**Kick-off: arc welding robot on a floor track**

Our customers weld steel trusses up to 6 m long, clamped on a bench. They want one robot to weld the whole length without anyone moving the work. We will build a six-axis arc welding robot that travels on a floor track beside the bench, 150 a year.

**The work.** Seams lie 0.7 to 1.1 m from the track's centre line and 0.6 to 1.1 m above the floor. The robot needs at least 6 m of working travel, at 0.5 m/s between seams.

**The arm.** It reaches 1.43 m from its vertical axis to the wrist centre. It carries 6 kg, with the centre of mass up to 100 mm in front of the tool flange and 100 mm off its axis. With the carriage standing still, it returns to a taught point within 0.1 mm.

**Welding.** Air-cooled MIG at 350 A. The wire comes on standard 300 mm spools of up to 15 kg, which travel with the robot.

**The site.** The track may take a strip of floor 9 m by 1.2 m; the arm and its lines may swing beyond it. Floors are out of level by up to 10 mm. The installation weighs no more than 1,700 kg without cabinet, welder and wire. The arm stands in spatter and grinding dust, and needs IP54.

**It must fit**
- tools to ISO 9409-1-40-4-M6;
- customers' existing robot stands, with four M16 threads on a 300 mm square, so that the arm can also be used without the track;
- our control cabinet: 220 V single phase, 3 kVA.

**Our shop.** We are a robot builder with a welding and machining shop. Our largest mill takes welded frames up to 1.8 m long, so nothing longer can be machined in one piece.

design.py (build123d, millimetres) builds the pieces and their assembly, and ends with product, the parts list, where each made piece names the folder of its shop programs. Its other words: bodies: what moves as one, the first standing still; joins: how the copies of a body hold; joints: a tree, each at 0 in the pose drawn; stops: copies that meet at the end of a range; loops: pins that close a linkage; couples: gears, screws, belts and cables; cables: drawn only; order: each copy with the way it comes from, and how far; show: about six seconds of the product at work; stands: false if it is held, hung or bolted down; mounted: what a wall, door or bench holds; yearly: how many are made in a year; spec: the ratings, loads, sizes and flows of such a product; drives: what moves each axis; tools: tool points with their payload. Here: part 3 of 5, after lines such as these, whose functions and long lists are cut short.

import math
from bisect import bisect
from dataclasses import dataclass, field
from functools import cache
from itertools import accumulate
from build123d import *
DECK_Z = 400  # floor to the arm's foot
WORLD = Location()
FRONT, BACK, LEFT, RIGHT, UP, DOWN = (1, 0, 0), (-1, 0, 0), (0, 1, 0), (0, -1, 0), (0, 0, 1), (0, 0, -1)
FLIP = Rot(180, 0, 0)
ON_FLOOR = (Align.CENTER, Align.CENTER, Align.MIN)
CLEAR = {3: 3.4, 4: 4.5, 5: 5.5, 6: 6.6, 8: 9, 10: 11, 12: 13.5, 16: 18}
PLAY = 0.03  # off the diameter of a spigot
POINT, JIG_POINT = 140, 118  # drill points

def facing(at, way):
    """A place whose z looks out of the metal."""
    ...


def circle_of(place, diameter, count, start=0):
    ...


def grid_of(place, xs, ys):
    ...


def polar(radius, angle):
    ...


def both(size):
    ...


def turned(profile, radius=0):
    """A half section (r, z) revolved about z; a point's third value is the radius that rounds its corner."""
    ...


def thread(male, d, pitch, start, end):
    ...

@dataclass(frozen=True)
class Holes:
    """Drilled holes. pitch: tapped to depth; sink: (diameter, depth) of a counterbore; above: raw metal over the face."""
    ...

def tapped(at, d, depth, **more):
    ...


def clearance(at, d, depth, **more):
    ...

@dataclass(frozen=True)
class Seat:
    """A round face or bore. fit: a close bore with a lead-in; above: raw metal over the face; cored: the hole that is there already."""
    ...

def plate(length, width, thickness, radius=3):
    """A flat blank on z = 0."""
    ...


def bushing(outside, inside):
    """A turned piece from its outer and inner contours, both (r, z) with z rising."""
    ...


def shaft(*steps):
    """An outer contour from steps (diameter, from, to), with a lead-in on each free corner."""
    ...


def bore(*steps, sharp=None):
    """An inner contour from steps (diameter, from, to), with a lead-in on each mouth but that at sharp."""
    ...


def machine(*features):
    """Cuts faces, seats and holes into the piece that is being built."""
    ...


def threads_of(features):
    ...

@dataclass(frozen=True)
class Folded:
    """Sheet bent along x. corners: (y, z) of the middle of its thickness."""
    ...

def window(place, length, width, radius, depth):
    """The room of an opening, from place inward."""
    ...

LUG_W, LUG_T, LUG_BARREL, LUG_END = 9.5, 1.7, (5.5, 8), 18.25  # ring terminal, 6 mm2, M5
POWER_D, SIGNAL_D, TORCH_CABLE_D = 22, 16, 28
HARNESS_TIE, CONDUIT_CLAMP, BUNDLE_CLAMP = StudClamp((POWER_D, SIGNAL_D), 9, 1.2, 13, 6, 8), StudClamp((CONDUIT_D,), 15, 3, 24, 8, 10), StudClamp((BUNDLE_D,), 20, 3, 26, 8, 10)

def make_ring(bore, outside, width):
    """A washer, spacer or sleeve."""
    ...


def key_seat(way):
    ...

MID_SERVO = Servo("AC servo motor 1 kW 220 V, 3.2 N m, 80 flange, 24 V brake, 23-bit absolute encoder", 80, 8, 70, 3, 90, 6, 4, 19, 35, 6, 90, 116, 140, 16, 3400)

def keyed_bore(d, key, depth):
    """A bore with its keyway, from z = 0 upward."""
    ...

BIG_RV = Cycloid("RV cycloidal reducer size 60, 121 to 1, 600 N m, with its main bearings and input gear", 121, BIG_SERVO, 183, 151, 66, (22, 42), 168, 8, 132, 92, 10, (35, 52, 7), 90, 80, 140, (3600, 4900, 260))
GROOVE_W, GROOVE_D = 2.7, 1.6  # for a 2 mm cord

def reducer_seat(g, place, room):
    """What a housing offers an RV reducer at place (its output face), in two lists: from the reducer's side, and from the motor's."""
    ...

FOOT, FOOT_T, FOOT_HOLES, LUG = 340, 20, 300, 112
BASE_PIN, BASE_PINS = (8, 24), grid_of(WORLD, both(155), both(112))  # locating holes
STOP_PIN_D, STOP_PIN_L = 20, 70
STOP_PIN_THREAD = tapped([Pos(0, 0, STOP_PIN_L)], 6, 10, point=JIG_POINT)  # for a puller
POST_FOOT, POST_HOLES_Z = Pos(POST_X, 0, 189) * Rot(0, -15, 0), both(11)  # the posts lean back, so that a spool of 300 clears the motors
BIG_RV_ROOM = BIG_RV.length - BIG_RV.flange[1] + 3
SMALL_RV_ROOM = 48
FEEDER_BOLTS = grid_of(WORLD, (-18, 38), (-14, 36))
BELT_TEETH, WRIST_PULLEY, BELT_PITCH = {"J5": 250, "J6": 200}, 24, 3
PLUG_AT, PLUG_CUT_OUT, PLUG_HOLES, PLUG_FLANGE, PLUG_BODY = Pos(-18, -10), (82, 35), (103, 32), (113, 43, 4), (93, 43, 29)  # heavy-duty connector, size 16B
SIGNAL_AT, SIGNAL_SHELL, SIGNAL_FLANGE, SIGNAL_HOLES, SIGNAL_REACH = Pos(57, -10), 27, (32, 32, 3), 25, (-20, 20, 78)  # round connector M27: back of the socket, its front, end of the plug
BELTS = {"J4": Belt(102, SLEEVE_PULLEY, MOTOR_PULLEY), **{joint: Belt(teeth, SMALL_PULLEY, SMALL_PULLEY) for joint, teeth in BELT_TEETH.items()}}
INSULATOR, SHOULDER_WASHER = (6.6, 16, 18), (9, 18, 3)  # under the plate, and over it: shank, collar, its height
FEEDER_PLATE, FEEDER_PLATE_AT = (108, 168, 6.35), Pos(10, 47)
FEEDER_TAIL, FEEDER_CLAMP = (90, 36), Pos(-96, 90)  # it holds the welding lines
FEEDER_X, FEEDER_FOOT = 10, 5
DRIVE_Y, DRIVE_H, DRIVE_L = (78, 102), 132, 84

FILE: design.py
FEED_MOTOR_D, FEED_MOTOR_Y, FEED_MOTOR_Z = 62, (-30, 50), 42
WIRE_Y, WIRE_Z, SOCKET_X, EURO_THREAD = 92, 105, 72, (33, 2, 12)  # Euro torch connection, M33 x 2
PLUG_END_X, KNOB_AT, KNOB_TOP = 136, Pos(-14, 90), 172
KNOB_THREAD = tapped([KNOB_AT * Pos(0, 0, DRIVE_H)], 10, 16)
FEEDER_FEET = grid_of(Pos(FEEDER_X, 0), both(44), (62, 122))
CONDUIT_CLIP = Pos(-36, -24)
FEEDER_FOOT_THREADS = tapped(FEEDER_FEET, 6, FEEDER_PLATE[2], through=True)
CONDUIT_CLIP_THREAD = tapped([CONDUIT_CLIP], 6, FEEDER_PLATE[2], through=True)
FEEDER_CLAMP_THREAD = tapped([FEEDER_CLAMP], BUNDLE_CLAMP.stud, FEEDER_PLATE[2], through=True)
FEEDER_PLATE_CUTS = [FEEDER_FOOT_THREADS, CONDUIT_CLIP_THREAD, FEEDER_CLAMP_THREAD]


@cache
def make_feeder_plate():
    with BuildPart() as shelf:
        add(FEEDER_PLATE_AT * Pos(0, 0, -FEEDER_PLATE[2]) * plate(*FEEDER_PLATE, radius=6))
        add(FEEDER_CLAMP * Pos(FEEDER_TAIL[0] / 2 - 14, 0, -FEEDER_PLATE[2]) * plate(*FEEDER_TAIL, FEEDER_PLATE[2], radius=6))
        machine(Holes(FEEDER_BOLTS, SHOULDER_WASHER[0] + 0.5, FEEDER_PLATE[2], through=True), *FEEDER_PLATE_CUTS)
    return shelf.part


@cache
def make_shoulder_washer():
    shank, collar, height = SHOULDER_WASHER
    with BuildPart() as washer:
        Cylinder(collar / 2, height, align=ON_FLOOR)
        Cylinder(shank / 2, 6, align=(Align.CENTER, Align.CENTER, Align.MAX))
        Hole(3.2)
    return washer.part


@cache
def make_feeder_body():
    near, far = DRIVE_Y
    with BuildPart() as feeder:
        add(Pos(FEEDER_X, 92) * plate(104, 76, FEEDER_FOOT, radius=6))
        add(facing((FEEDER_X, near, DRIVE_H / 2), LEFT) * plate(DRIVE_L, DRIVE_H, far - near, radius=12))
        with Locations(facing((FEEDER_X, FEED_MOTOR_Y[1], FEED_MOTOR_Z), LEFT)):  # worm gearbox
            Cylinder(FEED_MOTOR_D / 2 + 2, near - FEED_MOTOR_Y[1], align=ON_FLOOR)
        with Locations(*[facing((FEEDER_X + x, far, WIRE_Z + z), LEFT) for x in both(17) for z in (-16, 12)]):  # four feed rolls
            Cylinder(13, 10, align=ON_FLOOR)
            Cylinder(6, 15, align=ON_FLOOR)
        add(facing((0, WIRE_Y, WIRE_Z), FRONT) * bushing(shaft((12, FEEDER_X - DRIVE_L / 2 - 18, FEEDER_X + DRIVE_L / 2 - 4), (46, FEEDER_X + DRIVE_L / 2 - 4, SOCKET_X), (EURO_THREAD[0], SOCKET_X, SOCKET_X + EURO_THREAD[2])), []))  # wire inlet and Euro torch socket
        machine(clearance([Pos(0, 0, FEEDER_FOOT) * at for at in FEEDER_FEET], 6, FEEDER_FOOT), KNOB_THREAD, Seat(facing((FEEDER_X, FEED_MOTOR_Y[1], FEED_MOTOR_Z), RIGHT), 40, 12))
    return feeder.part


@cache
def make_feeder_motor():
    start, end = FEED_MOTOR_Y
    with BuildPart() as motor:
        add(facing((FEEDER_X, 0, FEED_MOTOR_Z), LEFT) * turned([(0, start), (18, start), (18, start + 8), (FEED_MOTOR_D / 2, start + 8, 4), (FEED_MOTOR_D / 2, end), (20, end), (20, end + 10), (0, end + 10)]))
    return motor.part


@cache
def make_feeder_knob():
    """It sets the pressure of the feed rolls."""
    with BuildPart() as knob:
        add(turned([(0, DRIVE_H - 12), (5, DRIVE_H - 12), (5, KNOB_TOP - 26), (13, KNOB_TOP - 24), (14, KNOB_TOP, 5), (0, KNOB_TOP)]))
    return knob.part


@cache
def make_torch_plug():
    with BuildPart() as plug:
        add(turned([(0, SOCKET_X + 15), (EURO_THREAD[0] / 2, SOCKET_X + 15), (EURO_THREAD[0] / 2, SOCKET_X), (24, SOCKET_X), (24, SOCKET_X + 24, 2), (19, SOCKET_X + 26), (TORCH_CABLE_D / 2 + 1, PLUG_END_X), (0, PLUG_END_X)]))
    return plug.part


# ================================================================ spool hub and wire guide, on the turret: z along the posts
POST, POST_Z, POST_SOCKET = 25.4, (-20, 322), 24
SLEEVE_POST_Z, SLEEVE_CLAMP_Z = (POST_Z[0], 134), 120
ROD_D, ROD_R, ROD_LEGS, ROD_LEAN, ROD_HOOK, ROD_EYE = 12.7, 19, (50, 152, 60), 45, 105, (12.5, 13)  # eye: its size, and how far from the end
ROD_FLAT, ROD_TAPER = (1.96 * ROD_D, 0.4 * ROD_D, 28), 1.2 * ROD_D
ROD_TURNS = (-70, 75, 40)  # in its socket, between the bends, and of the flat end: the eye looks along the wire as it rises from the front of the spool
SPOOL_Z, SPOOL_HUB, SPOOL_PIN = 285, (50, 103), (9.5, 44.5)  # for a spool S 300 of ISO 544: bore 50.5, 103 wide, driving hole 10 at 44.5
SPINDLE, SPOOL_SHOULDER, SPOOL_NUT = (12, 20, 16, 4), (60, 4), (60, 12)  # stud, its length, journal, collar; diameter and length
SPOOL_END = SPINDLE[3] + SPOOL_SHOULDER[1] + SPOOL_HUB[1]
WIRE_CONDUIT_D, INLET_MOUTH, INLET_THREAD, INLET_L = 6, (20, 10), (12, 15), 45
POST_HOLES = clearance([facing((0, POST / 2, z), LEFT) for z in POST_HOLES_Z], 8, POST)
POST_SET_THREAD = tapped([facing((-POST / 2, 0, POST_Z[1] - POST_SOCKET / 2), BACK)], 6, (POST - ROD_D) / 2, through=True)
SPINDLE_THREAD = tapped([facing((0, -POST / 2, SPOOL_Z), RIGHT)], SPINDLE[0], POST, through=True)
POST_CUTS = [POST_HOLES, Holes([Pos(0, 0, POST_Z[1])], ROD_D + 0.1, POST_SOCKET, point=JIG_POINT), POST_SET_THREAD, SPINDLE_THREAD]
POST_CLAMP_THREAD = tapped([facing((-POST / 2, 0, SLEEVE_CLAMP_Z), BACK) * Rot(0, 0, 90)], BUNDLE_CLAMP.stud, 14, point=JIG_POINT)
SLEEVE_POST_CUTS = [POST_HOLES, POST_CLAMP_THREAD]
ROD_KNEE = Pos(0, ROD_R, ROD_LEGS[0]) * Rot(-ROD_LEAN, 0, 0) * Pos(0, -ROD_R, 0)
ROD_SHANK = ROD_KNEE * Rot(0, 0, ROD_TURNS[1])
ROD_TOP = ROD_SHANK * Pos(0, -ROD_R, ROD_LEGS[1]) * Rot(ROD_HOOK, 0, 0) * Pos(0, ROD_R, 0)
ROD_END = ROD_TOP * Pos(0, 0, ROD_LEGS[2]) * Rot(0, 0, ROD_TURNS[2])
ROD_EYE_AT = ROD_END * facing((0, -ROD_FLAT[1] / 2, -ROD_EYE[1]), LEFT)


def post_bar(start, end):
    with BuildPart(mode=Mode.PRIVATE) as bar:
        with BuildSketch(Plane.XY.offset(start)):
            Rectangle(POST, POST)
        extrude(amount=end - start)
    return bar.part


@cache
def make_wire_post():
    with BuildPart() as post:
        add(post_bar(*POST_Z))
        machine(*POST_CUTS)
    return post.part


@cache
def make_sleeve_post():
    with BuildPart() as post:
        add(post_bar(*SLEEVE_POST_Z))
        machine(*SLEEVE_POST_CUTS)
    return post.part


@cache
def make_spool_spindle():
    """Its collar lies on z = 0. The brake's disc, at its far end, keeps the hub on."""
    stud, stud_l, journal, collar = SPINDLE
    with BuildPart() as spindle:
        add(bushing(shaft((stud, -stud_l, 0), (journal - 0.1, 0, SPOOL_END), (2 * journal, SPOOL_END, SPOOL_END + 8)), []))
        with BuildSketch():
            RegularPolygon(stud, 6, major_radius=False)
        extrude(amount=collar - 0.1)
    return spindle.part


@cache
def make_spool_hub():
    journal, start = SPINDLE[2:]
    seat, end = start + SPOOL_SHOULDER[1], SPOOL_END + SPOOL_NUT[1]
    with BuildPart() as hub:
        with BuildSketch(Plane.XY.offset(start)):  # arm of the driving pin
            with Locations((8 - SPOOL_PIN[1], 0)):
                SlotCenterToCenter(16, 2 * SPOOL_PIN[0])
        extrude(amount=SPOOL_SHOULDER[1])
        with Locations((-SPOOL_PIN[1], 0, seat)):
            Cylinder(SPOOL_PIN[0] / 2, 15, align=ON_FLOOR)
        add(bushing(shaft((SPOOL_SHOULDER[0], start, seat), (SPOOL_HUB[0], seat, SPOOL_END), (SPOOL_NUT[0], SPOOL_END, end)),
                    bore((journal, start, SPOOL_END), (2 * journal + 2, SPOOL_END, end))))
    return hub.part


@cache
def make_wire_inlet():
    """Its shoulder lies on z = 0. The wire enters the flared mouth below, and the conduit is coupled on top."""
    (mouth, mouth_l), (d, thread_l) = INLET_MOUTH, INLET_THREAD
    with BuildPart() as inlet:
        add(turned([*shaft((mouth, -mouth_l, 0), (d, 0, thread_l), (WIRE_CONDUIT_D + 3, thread_l, INLET_L)), (1, INLET_L), (1, -mouth_l, 8)]))
    return inlet.part


@cache
def make_wire_guide():
    with BuildPart() as rod:
        for start, length, side, bend in zip((WORLD, ROD_SHANK, ROD_TOP), ROD_LEGS, (1, -1, 0), (ROD_LEAN, ROD_HOOK, 0)):
            add(start * Solid.make_cylinder(ROD_D / 2, length if bend else length - ROD_FLAT[2] - ROD_TAPER))
            if bend:
                with BuildSketch(start * Pos(0, 0, length)):
                    Circle(ROD_D / 2)
                revolve(axis=Axis((0, side * ROD_R, length), (-side, 0, 0)).located(start), revolution_arc=bend)
        with BuildSketch(ROD_END * Pos(0, 0, -ROD_FLAT[2] - ROD_TAPER)):  # the end is hammered flat
            Circle(ROD_D / 2)
        with BuildSketch(ROD_END * Pos(0, 0, -ROD_FLAT[2])) as flat_end:
            Rectangle(*ROD_FLAT[:2])
        loft()
        extrude(flat_end.sketch, amount=ROD_FLAT[2])
        with Locations(ROD_EYE_AT):
            Cylinder(ROD_EYE[0] / 2, 2 * ROD_D, mode=Mode.SUBTRACT)
    return rod.part


MODULE, RACK_TEETH, RACKS, PINION_TEETH = 3, 212, 4, 20
SECTION, SECTIONS, TRACK_END = 1600, 5, 1100
SECTION_X = [TRACK_END - SECTION * (k + 0.5) for k in range(SECTIONS)]
TRACK_MIDDLE = SECTION_X[SECTIONS // 2]
SLEEPER, SLEEPER_X, SLEEPER_Z, ANCHOR_D, ANCHOR_Y, JACK_Y = (120, 900, 19.05), 520, 25.4, 20, 420, 380
SLEEPER_TOP = SLEEPER_Z + SLEEPER[2]
JACK_FOOT, JACK_H, JACK_DRIVE, JACK_NUT = (60, 14), 85, (10, 10), (16, 24, 14.8)  # an anchor's 20 kN press the floor under a foot with 7 MPa; a spanner reaches it under the cover's skirt
BEAM, BEAM_WALL, BEAM_Y = (101.6, 127), 6.35, 270
BEAM_Z, BEAM_TOP, BEAM_SIDE = SLEEPER_TOP + BEAM[1] / 2, SLEEPER_TOP + BEAM[1], BEAM_Y + BEAM[0] / 2
TIE, TIE_WALL, TIE_L, TIE_TOP = (101.6, 50.8), 4.76, 2 * BEAM_Y - BEAM[0], 108
BED, BED_L, BED_Y, BED_Z = (127, 22.225), 1580, 259.5, 189
BED_T, LAND = BED_Z - BEAM_TOP, (44, 4)  # the rail is pushed against a land: its width and height
SPLICE, SPLICE_BOLTS, SPLICE_NUT = (200, 100, 9.53), (50, 28), (12, 19, 10)
SPLICE_PIN, SPLICE_PINS = (8, 16), (20, 80)  # drilled through plate and beam together, once the sections lie in line
RAIL_Y, RAIL, RAIL_WAIST, RAIL_PITCH, RAIL_SINK = 280, (28, 26), 20.5, 80, 12  # profile rail, size 30
RAIL_L = SECTIONS * SECTION // 2  # two rails a side: they bridge the sections' joints, and meet against one land
BLOCK, BLOCK_STEEL, BLOCK_GAP, BLOCK_BOLTS, BLOCK_X = (97.4, 60, 45), 70, 6, 20, (-260, 150)

RACK, RACK_Y, RACK_BOLT_Y, RACK_PITCH, RACK_SINK = 30, 190, 207, 200, 9  # its section, pitch line and screws
SHEET = 2.66
COVER_Y, COVER_Z, COVER_SKIRT, COVER_LIP = (215, 540), 285, 75, 20
STAND_T, STAND_X, STAND_FOOT, STAND_BOLTS, COVER_BOLT_Y = 9.53, (-600, -200, 200, 600), (100, 70), (38, 45), 365  # a step of 1 kN on either edge of the cover bends a stand to 120 MPa
TROUGH_W, TROUGH_H, CHAIN_BOLT_Y = 124, 100, 28  # its walls guide both runs of the chain
CHAIN_H, CHAIN_W, CHAIN_PITCH, CHAIN_LINKS, CHAIN_R, CHAIN_LOOP_X = 45, 110, 67, 68, 150, -3630
GLIDE_W, GLIDE_Y, GLIDE_BOLTS, GLIDE_FROM = 20, 47.5, (260, 740), 18  # beyond the chain's fixed end, bars as high as its lower run carry the upper one
END_PLATE, END_BOLTS = (110, 140, 19.05), (28, 38)  # it closes the beam and ends below the rail
BUFFER_PLATE, BUFFER, BUFFER_GRIP = (END_PLATE[0], 236, 12.7), (50, 50), 15  # the plate stands clear of the rail's end, and comes off to let the blocks out
CAM, CAM_PITCHES = (290, 19.05, 25.4), {FRONT: 1, BACK: -3}  # the switch trips 230 or more before either buffer, and the carriage stops in 57
SADDLE_X, SADDLE_W, SADDLE_T, SADDLE_R, SADDLE_SEAT = (-339, 224), 660, 19.05, 12, 3  # its edges lead the blocks by more than the buffers' 25 of stroke
SADDLE_Z = BED_Z + BLOCK[2] - SADDLE_SEAT
SADDLE_TOP = SADDLE_Z + SADDLE_T
BUFFER_X = SECTIONS * SECTION / 2 + END_PLATE[2] - BUFFER[1]  # from the track's middle
TRAVEL = tuple(TRACK_MIDDLE + x - edge for x, edge in zip(both(BUFFER_X), SADDLE_X))


def row_of(pitch, length):
    """Places along x, half a pitch from each end."""
    return [Pos(pitch * (k + 0.5) - length / 2, 0) for k in range(length // pitch)]


JACK_THREADS = tapped(grid_of(Pos(0, 0, SLEEPER[2]), [0], both(JACK_Y)), 16, SLEEPER[2], through=True)
RAIL_BOLTS, RACK_BOLTS = row_of(RAIL_PITCH, RAIL_L), row_of(RACK_PITCH, SECTION)
LAND_EDGE = RAIL_Y - RAIL[0] / 2 - BED_Y
BED_RAIL_THREADS = tapped([Pos(0, RAIL_Y - BED_Y, BED_T) * at for at in row_of(RAIL_PITCH, SECTION)], 8, BED_T, through=True)
BED_RACK_THREADS = tapped([Pos(0, RACK_BOLT_Y - BED_Y, BED_T) * at for at in RACK_BOLTS], 8, BED_T, through=True)
BED_CUTS = [BED_RAIL_THREADS, BED_RACK_THREADS]
BEAM_FACE = facing((0, BEAM[0] / 2, 0), LEFT)
BEAM_HOLES = clearance(grid_of(BEAM_FACE, both(SECTION / 2 - SPLICE_BOLTS[0]), both(SPLICE_BOLTS[1])), 12, BEAM_WALL)
BEAM_PIN_HOLES = Holes(grid_of(BEAM_FACE, [x for pin in SPLICE_PINS for x in both(SECTION / 2 - pin)], [0]), SPLICE_PIN[0], BEAM_WALL, through=True)
BEAM_THREADS = tapped(grid_of(BEAM_FACE, [x - STAND_BOLTS[1] for x in STAND_X], both(STAND_BOLTS[0])), 8, BEAM_WALL, through=True)
SPLICE_PIN_HOLES = Holes(grid_of(Pos(0, 0, SPLICE[2]), [x for pin in SPLICE_PINS for x in both(pin)], [0]), SPLICE_PIN[0], SPLICE[2], through=True)
# A stand has x upward from the beam's middle. Its foot lies on the beam's outer wall, and its web reaches in over the saddle and the heads of its screws.
STAND_TOP, STAND_BACK = COVER_Z - SHEET, 348
STAND = Folded([(BEAM_SIDE + STAND_T / 2, STAND_FOOT[1]), (BEAM_SIDE + STAND_T / 2, 0), (STAND_BACK + 20, 0)], STAND_T, 15, STAND_FOOT[0])
STAND_WEB = [(STAND_BACK, BEAM_Z - STAND_FOOT[0] / 2), (STAND_BACK + 36, BEAM_Z - STAND_FOOT[0] / 2), (STAND_BACK + 40, SADDLE_Z + 9), (COVER_Y[1] - 12, STAND_TOP - 16), (COVER_Y[1] - 12, STAND_TOP),
             (COVER_Y[0] + 15, STAND_TOP), (COVER_Y[0] + 15, SADDLE_TOP + 13), (SADDLE_W / 2 - 20, SADDLE_TOP + 13), (SADDLE_W / 2 - 10, SADDLE_TOP + 4), (STAND_BACK, SADDLE_TOP + 4)]  # y and z on the track
STAND_HOLES = clearance([facing((x, BEAM_SIDE + STAND_T, STAND_BOLTS[1]), LEFT) for x in both(STAND_BOLTS[0])], 8, STAND_T)
STAND_THREAD = tapped([facing((STAND_TOP - BEAM_Z, COVER_BOLT_Y, 0), FRONT)], 5, 12, point=JIG_POINT)
TRACK_COVER = Folded([(COVER_Y[0] + SHEET / 2, COVER_Z - COVER_LIP), (COVER_Y[0] + SHEET / 2, COVER_Z - SHEET / 2), (COVER_Y[1] - SHEET / 2, COVER_Z - SHEET / 2), (COVER_Y[1] - SHEET / 2, COVER_Z - COVER_SKIRT)], SHEET, 3, SECTION - 2)
TRACK_COVER_HOLES = Holes(grid_of(Pos(0, 0, COVER_Z), STAND_X, [COVER_BOLT_Y]), 6.5, SHEET, through=True)
TROUGH = Folded([(-TROUGH_W / 2, TROUGH_H), (-TROUGH_W / 2, SHEET / 2), (TROUGH_W / 2, SHEET / 2), (TROUGH_W / 2, TROUGH_H)], SHEET, 3, SECTION - 2)
GLIDE_BARS = {"Short glide bar": (GLIDE_FROM, SECTION / 2 - 2), "Long glide bar": both(SECTION / 2 - 2)}
GLIDE_X = [x for bolt in GLIDE_BOLTS for x in both(bolt)]
GLIDE_FIXED_X, GLIDE_SLOT = GLIDE_BOLTS[0], 4  # one round hole locates a bar; its other screws lie in slots, which take up its scatter and its growth with warmth
TROUGH_HOLES = clearance([*grid_of(Pos(0, 0, SHEET), [0], both(CHAIN_BOLT_Y)), *grid_of(Pos(0, 0, SHEET), [GLIDE_FIXED_X], both(GLIDE_Y))], 5, SHEET)
TROUGH_SLOT, TROUGH_SLOT_R, TROUGH_SLOT_X = (170, 84), 12, 130
# The lines drop through the slot into a duct, which leads them under the far beam to the junction box. Its sockets look outward, under the cover's skirt
DUCT_X, DUCT_Y, DUCT_W, DUCT_T, DUCT_FLOOR = 300, (-BEAM_Y, 510), 296, 4.76, 15
DUCT = Folded([(-DUCT_W / 2, SLEEPER_TOP), (-DUCT_W / 2, DUCT_FLOOR - DUCT_T / 2), (DUCT_W / 2, DUCT_FLOOR - DUCT_T / 2), (DUCT_W / 2, SLEEPER_TOP)], DUCT_T, 5, DUCT_Y[1] - DUCT_Y[0])
JUNCTION, JUNCTION_FEET = (230, 90, 130), (270, 80, 4)
JUNCTION_AT = Pos(DUCT.length / 2 - JUNCTION[1] / 2 - 10, 0, DUCT_FLOOR) * Rot(0, 0, -90)
JUNCTION_BOLTS = grid_of(WORLD, both(JUNCTION[0] / 2 + 12), both(28))
JUNCTION_FACE = facing((0, JUNCTION[1] / 2, JUNCTION[2] / 2), LEFT)
JUNCTION_POWER = JUNCTION_FACE * Pos(-55, -32)  # the arm's power, size 16B
JUNCTION_SOCKETS = {"signal": (SIGNAL_SHELL, 28, -32), "track power": (23, 80, -32), "current": (38, -80, 30), "feeder": (20, -28, 30), "gas": (14, 8, 30),
                    "track encoder": (17, 42, 30), "switch": (12, 72, 30), "earth": (10, 98, 30)}  # shell and place
LANES = {"switch": (5, 33, 11), "earth": (5, 25, 11), "gas": (8, -13, 10), "feeder": (6, -21, 10), "track encoder": (7, -34, 11),  # diameter, and place in a link of the chain
         "signal": (SIGNAL_D, 29, -6), "power": (POWER_D, 9, -6), "current": (18, -13, -6), "track power": (10, -32, -6)}
GLAND_PITCH, GLAND_Z, GLAND_L = 23, 15, 12
GLANDS = {name: facing((GLAND_PITCH * (k - len(LANES) // 2), -JUNCTION[1] / 2, GLAND_Z), RIGHT) for k, name in enumerate(LANES)}
BOND_GLAND = GLANDS["switch"] * Pos(-9, 9)  # of the track's own earth lead
JUNCTION_THREADS = tapped([JUNCTION_AT * at for at in JUNCTION_BOLTS], 5, DUCT_T, through=True)
DUCT_EARTH_THREAD = tapped([JUNCTION_AT * Pos(-122, -112) * Rot(0, 0, 55)], 5, DUCT_T, through=True)
DUCT_CUTS = [JUNCTION_THREADS, DUCT_EARTH_THREAD]
# End plate and buffer plate have y upward from the beam's middle, and z toward the track from the face on which they meet.
END_THREADS = tapped(grid_of(FLIP, both(END_BOLTS[0]), both(END_BOLTS[1])), 10, END_PLATE[2], through=True)
BUFFER_THREAD = tapped([Pos(0, SADDLE_Z + 11 - BEAM_Z)], 10, BUFFER_PLATE[2], through=True)
CAM_HOLES = clearance(grid_of(Pos(0, 0, CAM[2]), both(RACK_PITCH / 2), [0]), 8, CAM[2], sink=(14, 10))


@cache
def make_sleeper():
    with BuildPart() as sleeper:
        add(plate(*SLEEPER, radius=10))
        with Locations(*grid_of(WORLD, [0], both(ANCHOR_Y))):  # floor anchors M16
            Hole(ANCHOR_D / 2)
        machine(JACK_THREADS)
    return sleeper.part


@cache
def make_levelling_screw():
    """Its foot stands on z = 0."""
    (foot, high), r, top = JACK_FOOT, JACK_THREADS.d / 2, JACK_H - JACK_DRIVE[1]
    with BuildPart() as screw:
        add(turned([(0, 0), (foot / 2, 0), (foot / 2, high / 2), (r + 4, high), (r, high), (r, top - 1), (r - 1, top), (0, top)]))
        with BuildSketch(Plane.XY.offset(top)):
            RegularPolygon(JACK_DRIVE[0] / 2, 6, major_radius=False)
        extrude(amount=JACK_DRIVE[1])
    return screw.part


def box_section(width, height, wall, length):
    with BuildPart(mode=Mode.PRIVATE) as tube:
        with BuildSketch(Plane.YZ):
            RectangleRounded(width, height, 2 * wall)
            RectangleRounded(width - 2 * wall, height - 2 * wall, wall, mode=Mode.SUBTRACT)
        extrude(amount=length / 2, both=True)
    return tube.part


@cache
def make_track_beam():
    with BuildPart() as beam:
        add(box_section(*BEAM, BEAM_WALL, SECTION))
        machine(BEAM_HOLES, BEAM_PIN_HOLES, BEAM_THREADS)
    return beam.part


@cache
def make_cross_tie():
    with BuildPart() as tie:
        add(box_section(*TIE, TIE_WALL, TIE_L))
    return tie.part


@cache
def make_rail_bed():
    with BuildPart() as bed:
        Box(BED_L, BED[0], BED_T, align=ON_FLOOR)
        with Locations((0, LAND_EDGE - LAND[0] / 2, BED_T)):
            Box(BED_L, *LAND, align=ON_FLOOR)
        machine(*BED_CUTS)
    return bed.part


@cache
def make_splice_plate():
    with BuildPart() as splice:
        add(plate(*SPLICE, radius=8))
        with GridLocations(2 * SPLICE_BOLTS[0], 2 * SPLICE_BOLTS[1], 2, 2):
            Hole(CLEAR[12] / 2)
        machine(SPLICE_PIN_HOLES)
    return splice.part


@cache
def make_cover_stand():
    with BuildPart() as stand:
        add(STAND.solid())
        with BuildSketch() as web:
            Polygon(*[(z - BEAM_Z, y) for y, z in STAND_WEB[::-1]], align=None)
            fillet([corner for corner in web.vertices() if corner.X > STAND_FOOT[0]], 4)
        extrude(amount=STAND_T / 2, both=True)
        machine(STAND_HOLES, STAND_THREAD)
    return stand.part


@cache
def make_track_cover():
    with BuildPart() as cover:
        add(TRACK_COVER.solid())
        machine(TRACK_COVER_HOLES)
    return cover.part


@cache
def make_chain_trough():
    with BuildPart() as trough:
        add(TROUGH.solid())
        add(window(Pos(TROUGH_SLOT_X, 0, SHEET), *TROUGH_SLOT, TROUGH_SLOT_R, SHEET), mode=Mode.SUBTRACT)  # the cables' way down, and a drain
        with BuildSketch():
            with Locations(*grid_of(WORLD, [x for x in GLIDE_X if x != GLIDE_FIXED_X], both(GLIDE_Y))):
                SlotCenterToCenter(GLIDE_SLOT, TROUGH_HOLES.d)
        extrude(amount=SHEET, mode=Mode.SUBTRACT)
        machine(TROUGH_HOLES)
    return trough.part


@cache
def make_cable_duct():
    with BuildPart() as duct:
        add(DUCT.solid())
        machine(*DUCT_CUTS)
    return duct.part


def glide_threads(start, end):
    return tapped([facing((x, 0, 0), DOWN) for x in GLIDE_X if start < x < end], 5, 16)


@cache
def make_glide_bar(start, end):
    with BuildPart() as bar:
        with Locations(((start + end) / 2, 0)):
            Box(end - start, GLIDE_W, CHAIN_H, align=ON_FLOOR)
        chamfer(bar.edges().filter_by(Axis.Y).group_by(Axis.Z)[-1], 3)
        machine(glide_threads(start, end))
    return bar.part


@cache
def make_junction_box():
    with BuildPart() as box:
        add(plate(*JUNCTION, radius=8))
        add(plate(*JUNCTION_FEET, radius=6))
        add(JUNCTION_POWER * plate(*PLUG_BODY, radius=5))
        for d, *at in JUNCTION_SOCKETS.values():
            add(JUNCTION_FACE * Pos(*at) * make_ring(d - 4, d, SIGNAL_REACH[1]))
        for name, at in [*GLANDS.items(), ("earth", BOND_GLAND)]:
            with Locations(at):
                Cylinder(LANES[name][0] / 2 + 2.5, GLAND_L, align=ON_FLOOR)
        machine(clearance([Pos(0, 0, JUNCTION_FEET[2]) * at for at in JUNCTION_BOLTS], 5, JUNCTION_FEET[2]))
    return box.part


@cache
def make_end_plate():
    with BuildPart() as end:
        add(plate(*END_PLATE, radius=6))
        machine(END_THREADS)
    return end.part


@cache
def make_buffer_plate():
    with BuildPart() as end:
        add(Pos(0, (BUFFER_PLATE[1] - END_PLATE[1]) / 2, -BUFFER_PLATE[2]) * plate(*BUFFER_PLATE, radius=6))
        with GridLocations(2 * END_BOLTS[0], 2 * END_BOLTS[1], 2, 2):
            Hole(CLEAR[10] / 2)
        machine(BUFFER_THREAD)
    return end.part


@cache
def make_track_buffer():
    with BuildPart() as buffer:
        add(turned([(CLEAR[10] / 2, 0), (BUFFER[0] / 2, 0), (BUFFER[0] / 2, BUFFER[1], 4), (9, BUFFER[1]), (9, BUFFER_GRIP), (CLEAR[10] / 2, BUFFER_GRIP)]))
    return buffer.part


@cache
def make_limit_cam():
    with BuildPart() as cam:
        Box(*CAM, align=ON_FLOOR)
        machine(CAM_HOLES)
    return cam.part


def rail_section(play=0):
    half, waist, high = RAIL[0] / 2 + play, RAIL_WAIST / 2 + play, RAIL[1]
    side = [(half, -play), (half, 0.45 * high), (waist, 0.58 * high), (waist, 0.68 * high), (half, 0.8 * high), (half, 0.95 * high + play), (half - 0.05 * high, high + play)]
    return Plane.YZ * Face(Wire.make_polygon(side + [(-y, z) for y, z in side[::-1]]))


@cache
def make_guide_rail():
    with BuildPart() as rail:
        extrude(rail_section(), amount=RAIL_L / 2, both=True)
        machine(clearance([Pos(0, 0, RAIL[1]) * at for at in RAIL_BOLTS], 8, RAIL[1], sink=(14, RAIL_SINK)))
    return rail.part


BLOCK_THREADS = tapped(grid_of(Pos(0, 0, BLOCK[2]), both(BLOCK_BOLTS), both(BLOCK_BOLTS)), 8, 11)


@cache
def make_runner_block():
    with BuildPart() as block:
        with Locations((0, 0, BLOCK_GAP)):
            Box(BLOCK_STEEL, BLOCK[1], BLOCK[2] - BLOCK_GAP, align=ON_FLOOR)
            Box(BLOCK[0], BLOCK[1] - 2, BLOCK[2] - BLOCK_GAP - 2, align=ON_FLOOR)  # end caps with wipers
        with Locations(BLOCK_NIPPLE):
            Cylinder(OIL_NIPPLE[0] / 2, OIL_NIPPLE[1], align=ON_FLOOR)
        extrude(rail_section(0.05), amount=BLOCK[0], both=True, mode=Mode.SUBTRACT)
        machine(BLOCK_THREADS)
    return block.part


@cache
def make_rack():
    """The pitch line lies along x, and the teeth point to +y."""
    step, slope, count, end = math.pi * MODULE, math.tan(math.radians(20)), RACKS * RACK_TEETH, RACKS * RACK_TEETH * math.pi * MODULE / 2
    flank = [(step / 4 + 1.25 * MODULE * slope - 0.03, -1.25 * MODULE), (step / 4 - MODULE * slope - 0.03, MODULE)]
    teeth = [((k - (count - 1) / 2) * step + side * x, y) for k in range(count) for side in (-1, 1) for x, y in flank[::-side]]
    with BuildPart() as rack:
        extrude(Face(Wire.make_polygon([(end, -1.25 * MODULE), *teeth[::-1], (-end, -1.25 * MODULE), (-end, MODULE - RACK), (end, MODULE - RACK)])), amount=RACK, dir=UP)
        machine(clearance([Pos(x - TRACK_MIDDLE, RACK_Y - RACK_BOLT_Y, RACK) * at for x in SECTION_X for at in RACK_BOLTS], 8, RACK, sink=(14, RACK_SINK)))
    return rack.part


# ================================================================ carriage and its drive
DECK, DECK_T, RISER, RISER_T = 400, 18, 388, 9.53
RISER_H = DECK_Z - DECK_T - SADDLE_TOP
DRIVE_AT = Pos(-255, MODULE * PINION_TEETH / 2 - RACK_Y)
GEARBOX, GEARBOX_FLANGE, GEARBOX_CIRCLE, GEARBOX_PILOT, GEARBOX_L, GEARBOX_RATIO = 80, (90, 90, 10), 100, 80, 112, 16
GEARBOX_SHAFT, GEARBOX_KEY, GEARBOX_SHOULDER, GEARBOX_SHAFT_L = 22, 6, 12, 48
PINION_HUB, PINION_W, BACKLASH = 40, 29, 0.15
PINION_L = SADDLE_TOP - GEARBOX_SHOULDER - BED_Z - 0.5
PINION_CAP = (CLEAR[8], 34, 4.76)
# The oiler feeds a distributor under the saddle. That meters oil to the four blocks, and to a felt pinion which meshes with the pinion and so oils its flanks and the rack's
FELT_TEETH, FELT_AXLE, FELT_COLLAR, FELT_STUD = 18, 12, (30, 3), 14
FELT_Y = MODULE * (PINION_TEETH + FELT_TEETH) / 2
FELT_AT, FELT_DROP, FELT_INLET = DRIVE_AT * Pos(0, FELT_Y), SADDLE_Z - BED_Z - 0.5, 16
OIL_LINE, OIL_NIPPLE, OIL_Z, OILER, OILER_AT = 4, (7, 8), 226, (46, 70), Pos(-240, 110)
DISTRIBUTOR, DISTRIBUTOR_AT = (24, 80, 14), Pos(-132, 0)
DISTRIBUTOR_BOLTS = grid_of(WORLD, [0], both(30))
OIL_ENDS = [facing((0, way[1] * DISTRIBUTOR[1] / 2, OIL_Z - SADDLE_Z), way) for way in (LEFT, RIGHT)]  # inlet, and outlet to the felt pinion
OIL_OUTLETS = [facing((way[0] * DISTRIBUTOR[0] / 2, y, OIL_Z - SADDLE_Z), way) for way in (BACK, FRONT) for y in both(15)]
BLOCK_NIPPLE = facing((BLOCK[0] / 2, 0, OIL_Z - BED_Z), FRONT)
GUARD_X, GUARD_OPEN, GUARD_BACK = (-78, 60), -24, FELT_Y + 34  # round both pinions, and wide enough for the brake's punch; its legs end 3 short of the rack's teeth
PINION_GUARD = Folded([(GUARD_X[0], GUARD_OPEN), (GUARD_X[0], GUARD_BACK), (GUARD_X[1], GUARD_BACK), (GUARD_X[1], GUARD_OPEN)], SHEET, 3, 60)
SWITCH_AT, SWITCH_L, SWITCH_GAP = Pos(-255, RACK_BOLT_Y - 4), 52, 2
CHAIN_POST_X, CHAIN_SHELF, CHAIN_POST_T, CHAIN_POST_BOLT = -214, 457, 6.35, -286
CHAIN_BEND = (-5, 26)  # of one link against the next: backward, so that the upper run can lie down and glide, and its stop at the loop's radius
CHAIN_FOOT, CHAIN_BRACKET, CHAIN_END_X = 3, 40, -252
CHAIN_SAG, CHAIN_LEAN = 260, 16  # of its upper run as drawn, and how far that leans from the chord at its ends
CHAIN_RUN = [(0.13, 0.4), (0.25, 0.7), (0.49, 1), (0.73, 0.85), (0.87, 0.47)]  # share of the way from the loop, and of the sag

GEARBOX_THREADS = tapped(circle_of(DRIVE_AT * Pos(0, 0, SADDLE_T), GEARBOX_CIRCLE, 4, 45), 6, SADDLE_T, through=True)
SWITCH_THREAD = Holes([SWITCH_AT * Pos(0, 0, SADDLE_T)], 12, SADDLE_T, through=True, pitch=1)
BLOCK_PLACES = [Pos(x, y) * Rot(0, 0, turn) for x, turn in zip(BLOCK_X, (0, 180)) for y in both(RAIL_Y)]  # their nipples look at each other
OILER_THREAD = tapped([OILER_AT * Pos(0, 0, SADDLE_T)], 10, SADDLE_T, through=True)
FELT_THREAD = tapped([FELT_AT * FLIP], 10, SADDLE_T, through=True)
DISTRIBUTOR_THREADS = tapped([DISTRIBUTOR_AT * at * FLIP for at in DISTRIBUTOR_BOLTS], 5, SADDLE_T, through=True)
CHAIN_FOOT_THREADS = tapped(grid_of(Pos(CHAIN_POST_BOLT, 0, SADDLE_T), [0], both(35)), 8, SADDLE_T, through=True)
STUD_HOLES = clearance(grid_of(Pos(0, 0, SADDLE_T), both(FOOT_HOLES / 2), both(FOOT_HOLES / 2)), 8, SADDLE_T)  # under the deck's threads: they drain the riser, and studs hold the weldment on the mill
SADDLE_DRILLED = [GEARBOX_THREADS, SWITCH_THREAD, OILER_THREAD, FELT_THREAD, DISTRIBUTOR_THREADS, CHAIN_FOOT_THREADS, STUD_HOLES]
# The blocks' seats are milled after welding, with the gearbox's bore. The near blocks lie against their shoulder; the far shoulder stands 1 clear
SADDLE_SHOULDERS = (BLOCK[1] / 2 - RAIL_Y, RAIL_Y - BLOCK[1] / 2 - 1)
SADDLE_HOLES = clearance([block * Pos(0, 0, SADDLE_SEAT - BLOCK[2]) * at * FLIP for block in BLOCK_PLACES for at in BLOCK_THREADS.at], 8, SADDLE_T - SADDLE_SEAT)
GEARBOX_SEAT = Seat(DRIVE_AT * FLIP, GEARBOX_PILOT, SADDLE_T + 0.5, fit=True, cored=GEARBOX_PILOT - 4)
DECK_WINDOW = 220
DECK_THREADS = tapped(grid_of(Pos(0, 0, DECK_T), both(FOOT_HOLES / 2), both(FOOT_HOLES / 2)), 16, DECK_T, through=True)
DECK_PIN_HOLES = Holes([Rot(0, 0, -90) * Pos(0, 0, DECK_T) * at for at in BASE_PINS[::3]], BASE_PIN[0] - 0.02, BASE_PIN[1] / 2, reamed=True)
DECK_CUTS = [DECK_THREADS, DECK_PIN_HOLES]
CHAIN_POST = Folded([(CHAIN_POST_BOLT - 14, SADDLE_TOP + CHAIN_POST_T / 2), (CHAIN_POST_X, SADDLE_TOP + CHAIN_POST_T / 2), (CHAIN_POST_X, CHAIN_SHELF - CHAIN_POST_T / 2), (CHAIN_END_X - 16, CHAIN_SHELF - CHAIN_POST_T / 2)],
                    CHAIN_POST_T, 8, CHAIN_W)
CHAIN_POST_HOLES = clearance([Rot(0, 0, 90) * Pos(0, 0, SADDLE_Z + CHAIN_POST_T) * at for at in CHAIN_FOOT_THREADS.at], 8, CHAIN_POST_T)
CHAIN_POST_THREADS = tapped(grid_of(Pos(0, CHAIN_END_X, CHAIN_SHELF), both(CHAIN_BOLT_Y), [0]), 5, CHAIN_POST_T, through=True)
PINION = shaft((MODULE * (PINION_TEETH + 2), 0, PINION_W), (PINION_HUB, PINION_W, PINION_L)), bore((GEARBOX_SHAFT, 0, PINION_L))
GEARBOX_MOTOR = Pos(0, 0, GEARBOX_L) * Rot(0, 0, 45)
GEARBOX_MOTOR_THREADS = tapped(MID_SERVO.bolts(GEARBOX_MOTOR), MID_SERVO.screw, 14)
GEARBOX_END_THREAD = tapped([facing((0, 0, -GEARBOX_SHAFT_L), DOWN)], 8, 19)


@cache
def make_saddle():
    with BuildPart() as saddle:
        add(Pos(sum(SADDLE_X) / 2, 0) * plate(SADDLE_X[1] - SADDLE_X[0], SADDLE_W, SADDLE_T, radius=SADDLE_R))
        Hole(DECK_WINDOW / 2)
        for y in SADDLE_SHOULDERS:
            with Locations((0, y + math.copysign(BLOCK[1], y))):
                Box(2 * SADDLE_W, 2 * BLOCK[1], SADDLE_SEAT, align=ON_FLOOR, mode=Mode.SUBTRACT)
        machine(GEARBOX_SEAT, SADDLE_HOLES, *SADDLE_DRILLED)
    return saddle.part


@cache
def make_riser_wall():
    with BuildPart() as wall:
        add(plate(RISER - RISER_T, RISER_H, RISER_T, radius=0))
    return wall.part


@cache
def make_deck():
    with BuildPart() as deck:
        add(plate(DECK, DECK, DECK_T, radius=4))
        Hole(DECK_WINDOW / 2)
        machine(*DECK_CUTS)
    return deck.part


@cache
def make_chain_post():
    with BuildPart() as post:
        add(CHAIN_POST.solid())
        machine(CHAIN_POST_HOLES, CHAIN_POST_THREADS)
    return post.part


def tooth_gaps(teeth):
    """The gaps of an involute gear, with a tooth on its x axis."""
    pitch = MODULE * teeth / 2
    base, root, tip = pitch * math.cos(math.radians(20)), pitch - 1.25 * MODULE, pitch + MODULE + 0.5
    involute = lambda r: math.degrees(math.tan(a := math.acos(base / r)) - a)
    half_gap = lambda r: 90 / teeth + math.degrees(BACKLASH / 2 / pitch) + involute(r) - involute(pitch)
    radii = [base + (tip - base) * (k / 6) ** 1.5 for k in range(7)]
    with BuildSketch(mode=Mode.PRIVATE) as gap:
        with BuildLine():
            for side in (1, -1):
                Spline(*[polar(r, 180 / teeth + side * half_gap(r)) for r in radii])
            Line(*[polar(tip, 180 / teeth + side * half_gap(tip)) for side in (1, -1)])
            Polyline(*[polar(r, 180 / teeth + side * half_gap(base) * share) for side in (1, -1) for r, share in ((base, 1), (root + 0.8, 0.96), (root + 0.2, 0.72), (root, 0.3))[::side]])
        make_face()
    with BuildSketch(mode=Mode.PRIVATE) as gaps:
        with PolarLocations(0, teeth):
            add(gap.sketch)
    return gaps.sketch


@cache
def make_pinion():
    with BuildPart() as pinion:
        add(bushing(*PINION))
        extrude(tooth_gaps(PINION_TEETH), amount=PINION_W, dir=UP, mode=Mode.SUBTRACT)
        add(keyed_bore(GEARBOX_SHAFT, GEARBOX_KEY, PINION_L), mode=Mode.SUBTRACT)
    return pinion.part


@cache
def make_felt_pinion():
    with BuildPart() as pinion:
        add(make_ring(FELT_AXLE, MODULE * (FELT_TEETH + 2), PINION_W))
        extrude(tooth_gaps(FELT_TEETH), amount=PINION_W, dir=UP, mode=Mode.SUBTRACT)
    return pinion.part


@cache
def make_felt_axle():
    """The felt's underside lies on z = 0. Oil enters at the lower end, where the axle is also unscrewed."""
    (collar, thick), top = FELT_COLLAR, PINION_W + 0.1
    with BuildPart() as axle:
        add(bushing(shaft((OIL_NIPPLE[0], -FELT_INLET, -thick), (collar, -thick, -0.1), (FELT_AXLE - 0.1, -0.1, top), (collar, top, top + thick), (18, top + thick, FELT_DROP), (FELT_THREAD.d, FELT_DROP, FELT_DROP + FELT_STUD)), []))
        with BuildSketch(Plane.XY.offset(-thick)):
            RegularPolygon(8.5, 6, major_radius=False)
        extrude(amount=-6)
    return axle.part


@cache
def make_pinion_cap():
    with BuildPart() as cap:
        Cylinder(PINION_CAP[1] / 2, PINION_CAP[2], align=ON_FLOOR)
        Hole(PINION_CAP[0] / 2)
    return cap.part


@cache
def make_pinion_guard():
    with BuildPart() as guard:
        add(PINION_GUARD.solid())
    return guard.part


@cache
def make_oil_distributor():
    """It hangs under z = 0."""
    with BuildPart() as block:
        add(Pos(0, 0, -DISTRIBUTOR[2]) * plate(*DISTRIBUTOR, radius=2))
        with Locations(*OIL_ENDS, *OIL_OUTLETS):
            Cylinder(OIL_NIPPLE[0] / 2, OIL_NIPPLE[1], align=ON_FLOOR)
        machine(clearance(DISTRIBUTOR_BOLTS, 5, DISTRIBUTOR[2]))
    return block.part


@cache
def make_oiler():
    d, height = OILER
    with BuildPart() as oiler:
        add(bushing(shaft((OIL_NIPPLE[0], -SADDLE_T - 3, 3 - SADDLE_T), (OILER_THREAD.d, 3 - SADDLE_T, 0), (18, 0, 8), (d, 8, height)), []))
    return oiler.part


@cache
def make_gearbox_case():
    """Mounting face on z = 0, output downward."""
    with BuildPart() as case:
        add(bushing(shaft((GEARBOX_PILOT - PLAY, -8, 0), (GEARBOX, 0, GEARBOX_L - 30)), []))
        add(plate(*GEARBOX_FLANGE, radius=6))
        add(GEARBOX_MOTOR * Pos(0, 0, -34) * plate(MID_SERVO.side, MID_SERVO.side, 34, radius=8))
        add(bushing(shaft((30.08, -9, 20), (62, 20, GEARBOX_L - 42), (34.08, GEARBOX_L - 42, GEARBOX_L - 4), (MID_SERVO.pilot, GEARBOX_L - 4, GEARBOX_L + 1)), []), mode=Mode.SUBTRACT)
        machine(clearance(circle_of(Pos(0, 0, GEARBOX_FLANGE[2]), GEARBOX_CIRCLE, 4, 45), 6, GEARBOX_FLANGE[2]), GEARBOX_MOTOR_THREADS)
    return case.part


@cache
def make_gearbox_output():
    with BuildPart() as output:
        add(bushing(shaft((GEARBOX_SHAFT - PLAY, -GEARBOX_SHAFT_L, -GEARBOX_SHOULDER), (30, -GEARBOX_SHOULDER, 20.05), (60, 20.05, GEARBOX_L - 50)), []))  # with its planet carrier
        with Locations((GEARBOX_SHAFT / 2, 0, -(GEARBOX_SHAFT_L + GEARBOX_SHOULDER) / 2)):
            Box(GEARBOX_KEY - 1, GEARBOX_KEY, GEARBOX_SHAFT_L - GEARBOX_SHOULDER - 8)
        machine(GEARBOX_END_THREAD)
    return output.part


@cache
def make_gearbox_input():
    """In the motor's coordinates."""
    with BuildPart() as sun:
        add(bushing(shaft((34, 5, 42.05), (50, 42.05, 49.5)), []))
        add(keyed_bore(MID_SERVO.shaft + PLAY, MID_SERVO.key, MID_SERVO.shaft_l + 1), mode=Mode.SUBTRACT)
    return sun.part


@cache
def make_limit_switch():
    with BuildPart() as switch:
        add(bushing(shaft((12, 0, SWITCH_L - 6), (9, SWITCH_L - 6, SWITCH_L)), []))
    return switch.part


# ================================================================ cable chain: a link runs along x from pivot to pivot
CHAIN_Z = TIE_TOP + SHEET + CHAIN_H / 2
CHAIN_FIXED, CHAIN_MOVING = Vector(TRACK_MIDDLE - CHAIN_BRACKET, CHAIN_Z), Vector(CHAIN_END_X - CHAIN_BRACKET, CHAIN_SHELF + CHAIN_H / 2)


def chain_path(loop_x, travel):
    """From the fixed end in the trough, round the loop, and up to the carriage; x and z, in short steps."""
    end, top = CHAIN_MOVING + Vector(travel, 0), Vector(loop_x, CHAIN_Z + 2 * CHAIN_R)
    chord, glide = end - top, CHAIN_Z + CHAIN_H
    reach = chord.X / (CHAIN_MOVING.X - CHAIN_LOOP_X)
    sag = min(CHAIN_SAG * reach ** 2, (top.Y + end.Y) / 2 - glide - 3)  # a longer run lies down on the glide bars
    rise, lean = math.degrees(math.atan2(chord.Y, chord.X)), CHAIN_LEAN * sag / CHAIN_SAG / reach
    loop = [Vector(loop_x, CHAIN_Z + CHAIN_R) + Vector(polar(CHAIN_R, -90 - (180 + lean - rise) * k / 64)) for k in range(65)]
    run = Spline(loop[-1], *[top + chord * share - (0, sag * deep) for share, deep in CHAIN_RUN], end, end + Vector(polar(2 * CHAIN_PITCH, rise + lean)), tangents=(polar(1, rise - lean), polar(1, rise + lean)), mode=Mode.PRIVATE)
    return [CHAIN_FIXED, *loop, *run.edge().positions([k / 300 for k in range(1, 301)])]


@cache
def chain_pivots(travel=0):
    """The loop rolls to where the last link meets the carriage."""
    loop_x = CHAIN_LOOP_X + travel / 2
    for _ in range(8):
        path, pivots = chain_path(loop_x, travel), [CHAIN_FIXED]
        for a, b in zip(path, path[1:]):
            while len(pivots) <= CHAIN_LINKS and (b - pivots[-1]).length >= CHAIN_PITCH:
                way, back = (b - a).normalized(), a - pivots[-1]
                pivots.append(a + way * (math.sqrt(back.dot(way) ** 2 - back.length ** 2 + CHAIN_PITCH ** 2) - back.dot(way)))
        loop_x += (CHAIN_MOVING.X + travel - pivots[-1].X) / 2
    return pivots


def chain_slopes(travel=0):
    """Each link's turn about y, from the direction of x."""
    pivots = chain_pivots(travel)
    return [90 + (-90 - math.degrees(math.atan2(b.Y - a.Y, b.X - a.X))) % 360 for a, b in zip(pivots, pivots[1:])]


def chain_cheeks(x, inner, reach):
    """A pair of cheeks round the pivot at x, out to reach: the inner ones carry the pins."""
    near, far = (CHAIN_W / 2 - 8, CHAIN_W / 2 - 4.2) if inner else (CHAIN_W / 2 - 4, CHAIN_W / 2)
    with BuildPart(mode=Mode.PRIVATE) as cheeks:
        with BuildSketch(Plane.XZ.offset(near)):
            with Locations((x, 0)):
                Circle(CHAIN_H / 2)
            with Locations((x + reach / 2, 0)):
                Rectangle(abs(reach), CHAIN_H)
        extrude(amount=far - near)
        with Locations(facing((x, -near, 0), RIGHT)):
            Cylinder(8 if inner else 8.1, CHAIN_W / 2 - near - 1.5 * inner, align=ON_FLOOR, mode=Mode.ADD if inner else Mode.SUBTRACT)
        mirror(about=Plane.XZ)
    return cheeks.part


@cache
def make_chain_link():
    middle, free = CHAIN_PITCH / 2, CHAIN_PITCH - CHAIN_H - 3
    with BuildPart() as link:
        with Locations((middle, 0)):  # frame of cheeks and crossbars
            Box(free, CHAIN_W, CHAIN_H)
            Box(free, CHAIN_W - 16, CHAIN_H - 8, mode=Mode.SUBTRACT)
        add([chain_cheeks(0, False, middle), chain_cheeks(CHAIN_PITCH, True, -middle)])
        with Locations(facing((middle, 0, 0), LEFT)):
            Cylinder(6, CHAIN_W, mode=Mode.SUBTRACT)
    return link.part


@cache
def make_chain_bracket(inner):
    """Its pivot is the origin, and its foot lies along +x."""
    with BuildPart() as bracket:
        add(Pos(CHAIN_BRACKET, 0, -CHAIN_H / 2) * plate(28, CHAIN_W, CHAIN_FOOT, radius=0))
        add(chain_cheeks(0, inner, CHAIN_BRACKET + 14))
        machine(clearance(grid_of(Pos(CHAIN_BRACKET, 0, CHAIN_FOOT - CHAIN_H / 2), [0], both(CHAIN_BOLT_Y)), 5, CHAIN_FOOT))
    return bracket.part


# ================================================================ where each piece sits
PIECES, PLACES, BODIES, BATCHES, SCREWS = {}, {}, {"track": []}, {}, {}
SCREW_LENGTHS = (4, 5, 6, 8, 10, 12, 16, 20, 25, 30, 35, 40, 45, 50, 55, 60, 65, 70)
IRON, CAST_ALU, ALU, STEEL, C45, CROMO, NBR = "ductile iron", "aluminium A356", "aluminium 6061-T6", "mild steel S235", "steel C45", "alloy steel 42CrMo4", "rubber NBR"
ORANGE, RED, GREY, DARK, BLACK = "#f04a1e paint", "#d8302a paint", "#3c3a3c paint", "#2a1a1c paint", "#141416 paint"


def fit(name, body, places, entry, batch):
    PIECES.setdefault(name, entry)
    for at in places if isinstance(places, list) else [places]:
        PLACES.setdefault(name, []).append(at)
        copy = f"{name}-{len(PLACES[name])}"
        BODIES.setdefault(body, []).append(copy)
        BATCHES.setdefault((name, batch), []).append(copy)


def made(name, body, places, material, finish, cuts=(), batch=None):
    fit(name, body, places, {"folder": name.lower().replace(" ", "_"), "material": material, "finish": finish, **({"threads": threads_of(cuts)} if threads_of(cuts) else {})}, batch)


def bought(name, body, places, what, material=None, finish=None, cuts=(), batch=None, **more):
    told = {"material": material, "finish": finish, "threads": threads_of(cuts), **more}
    fit(name, body, places, {"bought": what, **{key: value for key, value in told.items() if value}}, batch)


def screws(name, body, links, threads, grip, batch=None, standard="ISO4762"):
    """The longest screws that pass through grip and stop short of a blind thread's end, or at most 1 past a through one's. All go in with thread lock, which also seals through holes."""
    room = threads.depth + (1 if threads.through else -1.5 * threads.pitch)
    SCREWS[name] = threads.d, max(length for length in SCREW_LENGTHS if length <= grip + room)
    places = [at for link in (links if isinstance(links, list) else [links]) for at in threads.screws(grip, link)]
    bought(name, body, places, "{} M{}x{}".format(standard, *SCREWS[name]), finish="blackened steel", batch=batch)


def set_screw(name, body, link, hole, length, batch=None):
    SCREWS[name] = hole.d, length
    bought(name, body, hole.screws(length - hole.depth, link), f"ISO4026 M{hole.d}x{length}", batch=batch)


def bearing(name, outer_body, inner_body, places, what):
    bought(f"{name} outer ring", outer_body, places, what, "bearing steel", "bright steel")
    bought(f"{name} inner ring", inner_body, places, what, "bearing steel", "bright steel")


def servo(size, m, joint, body, at):
    for part, share, finish in (("stator", 0.58, BLACK), ("brake", 0.18, BLACK), ("encoder", 0.04, "black plastic")):
        bought(f"{size} motor {part}", body, at, m.name, "steel", finish, batch=joint, grams=round(share * m.grams))
    bought(f"{size} motor rotor", f"{joint} rotor", at, m.name, "steel", "bright steel", [m.end_thread] * (m.shaft > 15), joint, grams=round(0.2 * m.grams))
    AXLES[f"{joint} rotor"], MOTORS[joint] = (body, at), at


def pulley(name, p, body, at, batch):
    bought(name, body, at, f"timing pulley HTD 3M, {p.teeth} teeth, {p.width} mm belt, bored {p.bore}, with keyway", "aluminium", "aluminium", [p.thread], batch)
    set_screw(f"{name} screw", body, at, p.thread, 4 if p.screw == 3 else 6, batch)


def belt(joint, body, at):
    b = BELTS[joint]
    bought(f"{joint} belt", body, at, f"timing belt HTD 3M, {b.first.width} wide, endless, {b.teeth * BELT_PITCH} long, {b.teeth} teeth", "rubber", "black rubber")


def strain_wave(joint, unit, at, output_at, housing_body, output_body, threads, link, input_turn=0):
    for part, body, cuts, grams in zip(("housing", "output", "input"), (housing_body, output_body, f"{joint} input"), ([], [unit.output_threads], unit.input_threads), unit.grams):
        bought(f"{joint} reducer {part}", body, {"housing": at, "output": output_at, "input": at * Rot(0, 0, input_turn)}[part], unit.name, "alloy steel", "bright steel", cuts, grams=grams)
    screws(f"{joint} reducer screw", housing_body, link, threads, unit.holes.depth)
    AXLES[f"{joint} input"] = housing_body, at


def grease_plug(body, ports, batch, link=WORLD):
    bought("Grease plug", body, ports.screws(0, link), "taper screw plug DIN906 M8x1, steel, hexagon socket 4", STEEL, "blackened steel", batch=batch, grams=2.5, threads=[thread(True, ports.d, ports.pitch, (0, 0, 0), (0, 0, -ports.d))])


def rv_joint(joint, size, g, at, output_at, case_body, output_body, hub_plate, plug_turn):
    """An RV reducer with its seals, its motor and their screws."""
    m, room = g.servo, BIG_RV_ROOM if g is BIG_RV else SMALL_RV_ROOM
    (*_, case_threads), (_, motor_threads, ports, _) = reducer_seat(g, at, room)
    motor = at * Pos(0, 0, g.motor_z) * FLIP * Rot(0, 0, plug_turn)
    bought(f"{size} reducer case", case_body, at, g.name, "alloy steel", ORANGE, batch=joint, grams=g.grams[0])
    bought(f"{size} reducer carrier", output_body, output_at, g.name, "alloy steel", "bright steel", [g.output_threads], joint, grams=g.grams[1])
    bought(f"{size} reducer input gear", f"{joint} rotor", motor, g.name, "alloy steel", "bright steel", batch=joint, grams=g.grams[2])
    bought(f"{size} case O-ring", case_body, at * Pos(0, 0, g.length - 12), "ORING {}x{}".format(*g.case_ring), batch=joint)
    bought(f"{size} output O-ring", output_body, at * Pos(0, 0, GROOVE_D / 2), "ORING {}x{}".format(*g.output_ring), batch=joint)
    bought(f"{size} shaft seal", case_body, at * Pos(0, 0, g.flange[1] + room + g.seal[2] + 1) * FLIP, "rotary shaft seal {} x {} x {}, type A, nbr".format(*g.seal), NBR, "black rubber", batch=joint, grams=17)
    grease_plug(case_body, ports, joint)
    servo(size, m, joint, case_body, motor)
    screws(f"{size} input gear screw", f"{joint} rotor", motor, m.end_thread, g.gear_l - m.shaft_l, joint)
    screws(f"{size} case screw", case_body, WORLD, case_threads, g.flange[1] - g.flange[0], joint)
    screws(f"{size} output screw", output_body, output_at, g.output_threads, hub_plate, joint)
    screws(f"{size} motor screw", case_body, WORLD, motor_threads, m.flange, joint)


def stop_sleeve(joint, body, places, size):
    bought(f"{joint} stop sleeve", body, places, "buffer sleeve {1} x {0} x {2}, 90 Shore A".format(*size), NBR, "black rubber")

def soft_stop(joint, body, link, holes, sleeve):
    made("Stop pin", body, holes.screws(-holes.depth, link), STEEL, "blackened steel", [STOP_PIN_THREAD], joint)
    stop_sleeve(joint, body, holes.screws(STOP_PIN_L - holes.depth - sleeve[2], link), sleeve)


def key(name, body, link, way, size, batch=None):
    bought(name, body, link * key_seat(way), "parallel key DIN6885 A {} x {} x {}, steel C45".format(*size), C45, "bright steel", batch=batch)


def clamp(name, c, body, places, batch=None):
    what = f"screw-in cable tie mount M{c.stud}, with its tie" if c is HARNESS_TIE else f"rubber-lined clamp for {c.cables[0]} mm, on a stud M{c.stud}"
    bought(name, body, places, what, "PA6" if c is HARNESS_TIE else "steel", "black plastic", batch=batch, threads=c.threads, grams=4 if c is HARNESS_TIE else 35)


def earth(name, body, at, threads, grip):
    """A ring terminal on bare metal, with a screw of its own."""
    bought("Earth lug", body, at, "bare ring terminal 6 mm2, M5", "copper, tinned", "tin", batch=body, grams=2.2)
    screws(name, body, WORLD, threads, grip + LUG_T)


AXLES, MOTORS, SPLICE_NUTS = {}, {}, []
SIDES = (Rot(0, 0, 180), WORLD)  # near and far

# ---------------------------------------------------------------- track
for k, x in enumerate(SECTION_X):
    stations = [Pos(x + dx, 0) for dx in both(SLEEPER_X)]
    made("Sleeper", "track", [at * Pos(0, 0, SLEEPER_Z) for at in stations], STEEL, DARK, [JACK_THREADS], k)
    feet = [foot for at in stations for foot in grid_of(at, [0], both(JACK_Y))]  # the anchors draw the sleepers down on them
    bought("Levelling screw", "track", feet, "levelling screw M16 with swivel foot 60, all steel, 45 kN", "steel", "zinc steel", batch=k, grams=330,
           threads=[thread(True, JACK_THREADS.d, JACK_THREADS.pitch, (0, 0, JACK_FOOT[1]), (0, 0, JACK_H - JACK_DRIVE[1]))])
    bought("Levelling nut", "track", [at * Pos(0, 0, SLEEPER_TOP) for at in feet], "ISO4032 M16", finish="zinc steel", batch=k)
    made("Track beam", "track", [Pos(x, 0) * side * Pos(0, BEAM_Y, BEAM_Z) for side in SIDES], STEEL, DARK, [BEAM_THREADS], k)
    for beam, beam_at in zip(BATCHES["Track beam", k], PLACES["Track beam"][-2:]):
        for at in (beam_at * hole * Pos(0, 0, -BEAM_WALL) * FLIP for hole in BEAM_HOLES.at):
            if SECTION_X[-1] < at.position.X < SECTION_X[0]:
                bought("Splice nut", "track", at, "hexagon weld nut DIN 929 M12", STEEL, "bright steel", [tapped([Pos(0, 0, SPLICE_NUT[2])], SPLICE_NUT[0], SPLICE_NUT[2], through=True)], (k, FRONT if at.position.X > x else BACK))
                SPLICE_NUTS.append((BODIES["track"][-1], beam))
    made("Cross tie", "track", [at * Pos(0, 0, TIE_TOP - TIE[1] / 2) * Rot(0, 0, 90) for at in stations], STEEL, DARK, batch=k)
    made("Rail bed", "track", [Pos(x, 0) * side * Pos(0, BED_Y, BEAM_TOP) for side in SIDES], STEEL, DARK, BED_CUTS, k)
    made("Chain trough", "track", Pos(x, 0, TIE_TOP), STEEL, DARK, batch=k)
    made("Track cover", "track", [Pos(x, 0) * side for side in SIDES], STEEL, RED, batch=k)
for k, x in enumerate(both(-RAIL_L / 2)):
    rails = [Pos(TRACK_MIDDLE + x, y, BED_Z) for y in both(RAIL_Y)]
    bought("Guide rail", "track", rails, f"profile rail and carriage 30, standard, {RAIL_L} long, 38.7 kN", "bearing steel", "ground steel", batch=k, grams=17900)
    screws("Rail screw", "track", rails, tapped(RAIL_BOLTS, 8, BED_T + 1), RAIL[1] - RAIL_SINK, k)
for k, (name, ends) in zip((SECTIONS // 2, SECTIONS // 2 - 1), GLIDE_BARS.items()):
    bars = grid_of(Pos(SECTION_X[k], 0, TIE_TOP + SHEET), [0], both(GLIDE_Y))
    bought(name, "track", bars, f"glide bar for a chain's trough, {GLIDE_W} x {CHAIN_H} x {ends[1] - ends[0]:g}, with inserts M5", "HDPE", "black plastic", [glide_threads(*ends)], k)
    screws("Glide bar screw", "track", bars, glide_threads(*ends), SHEET, k)
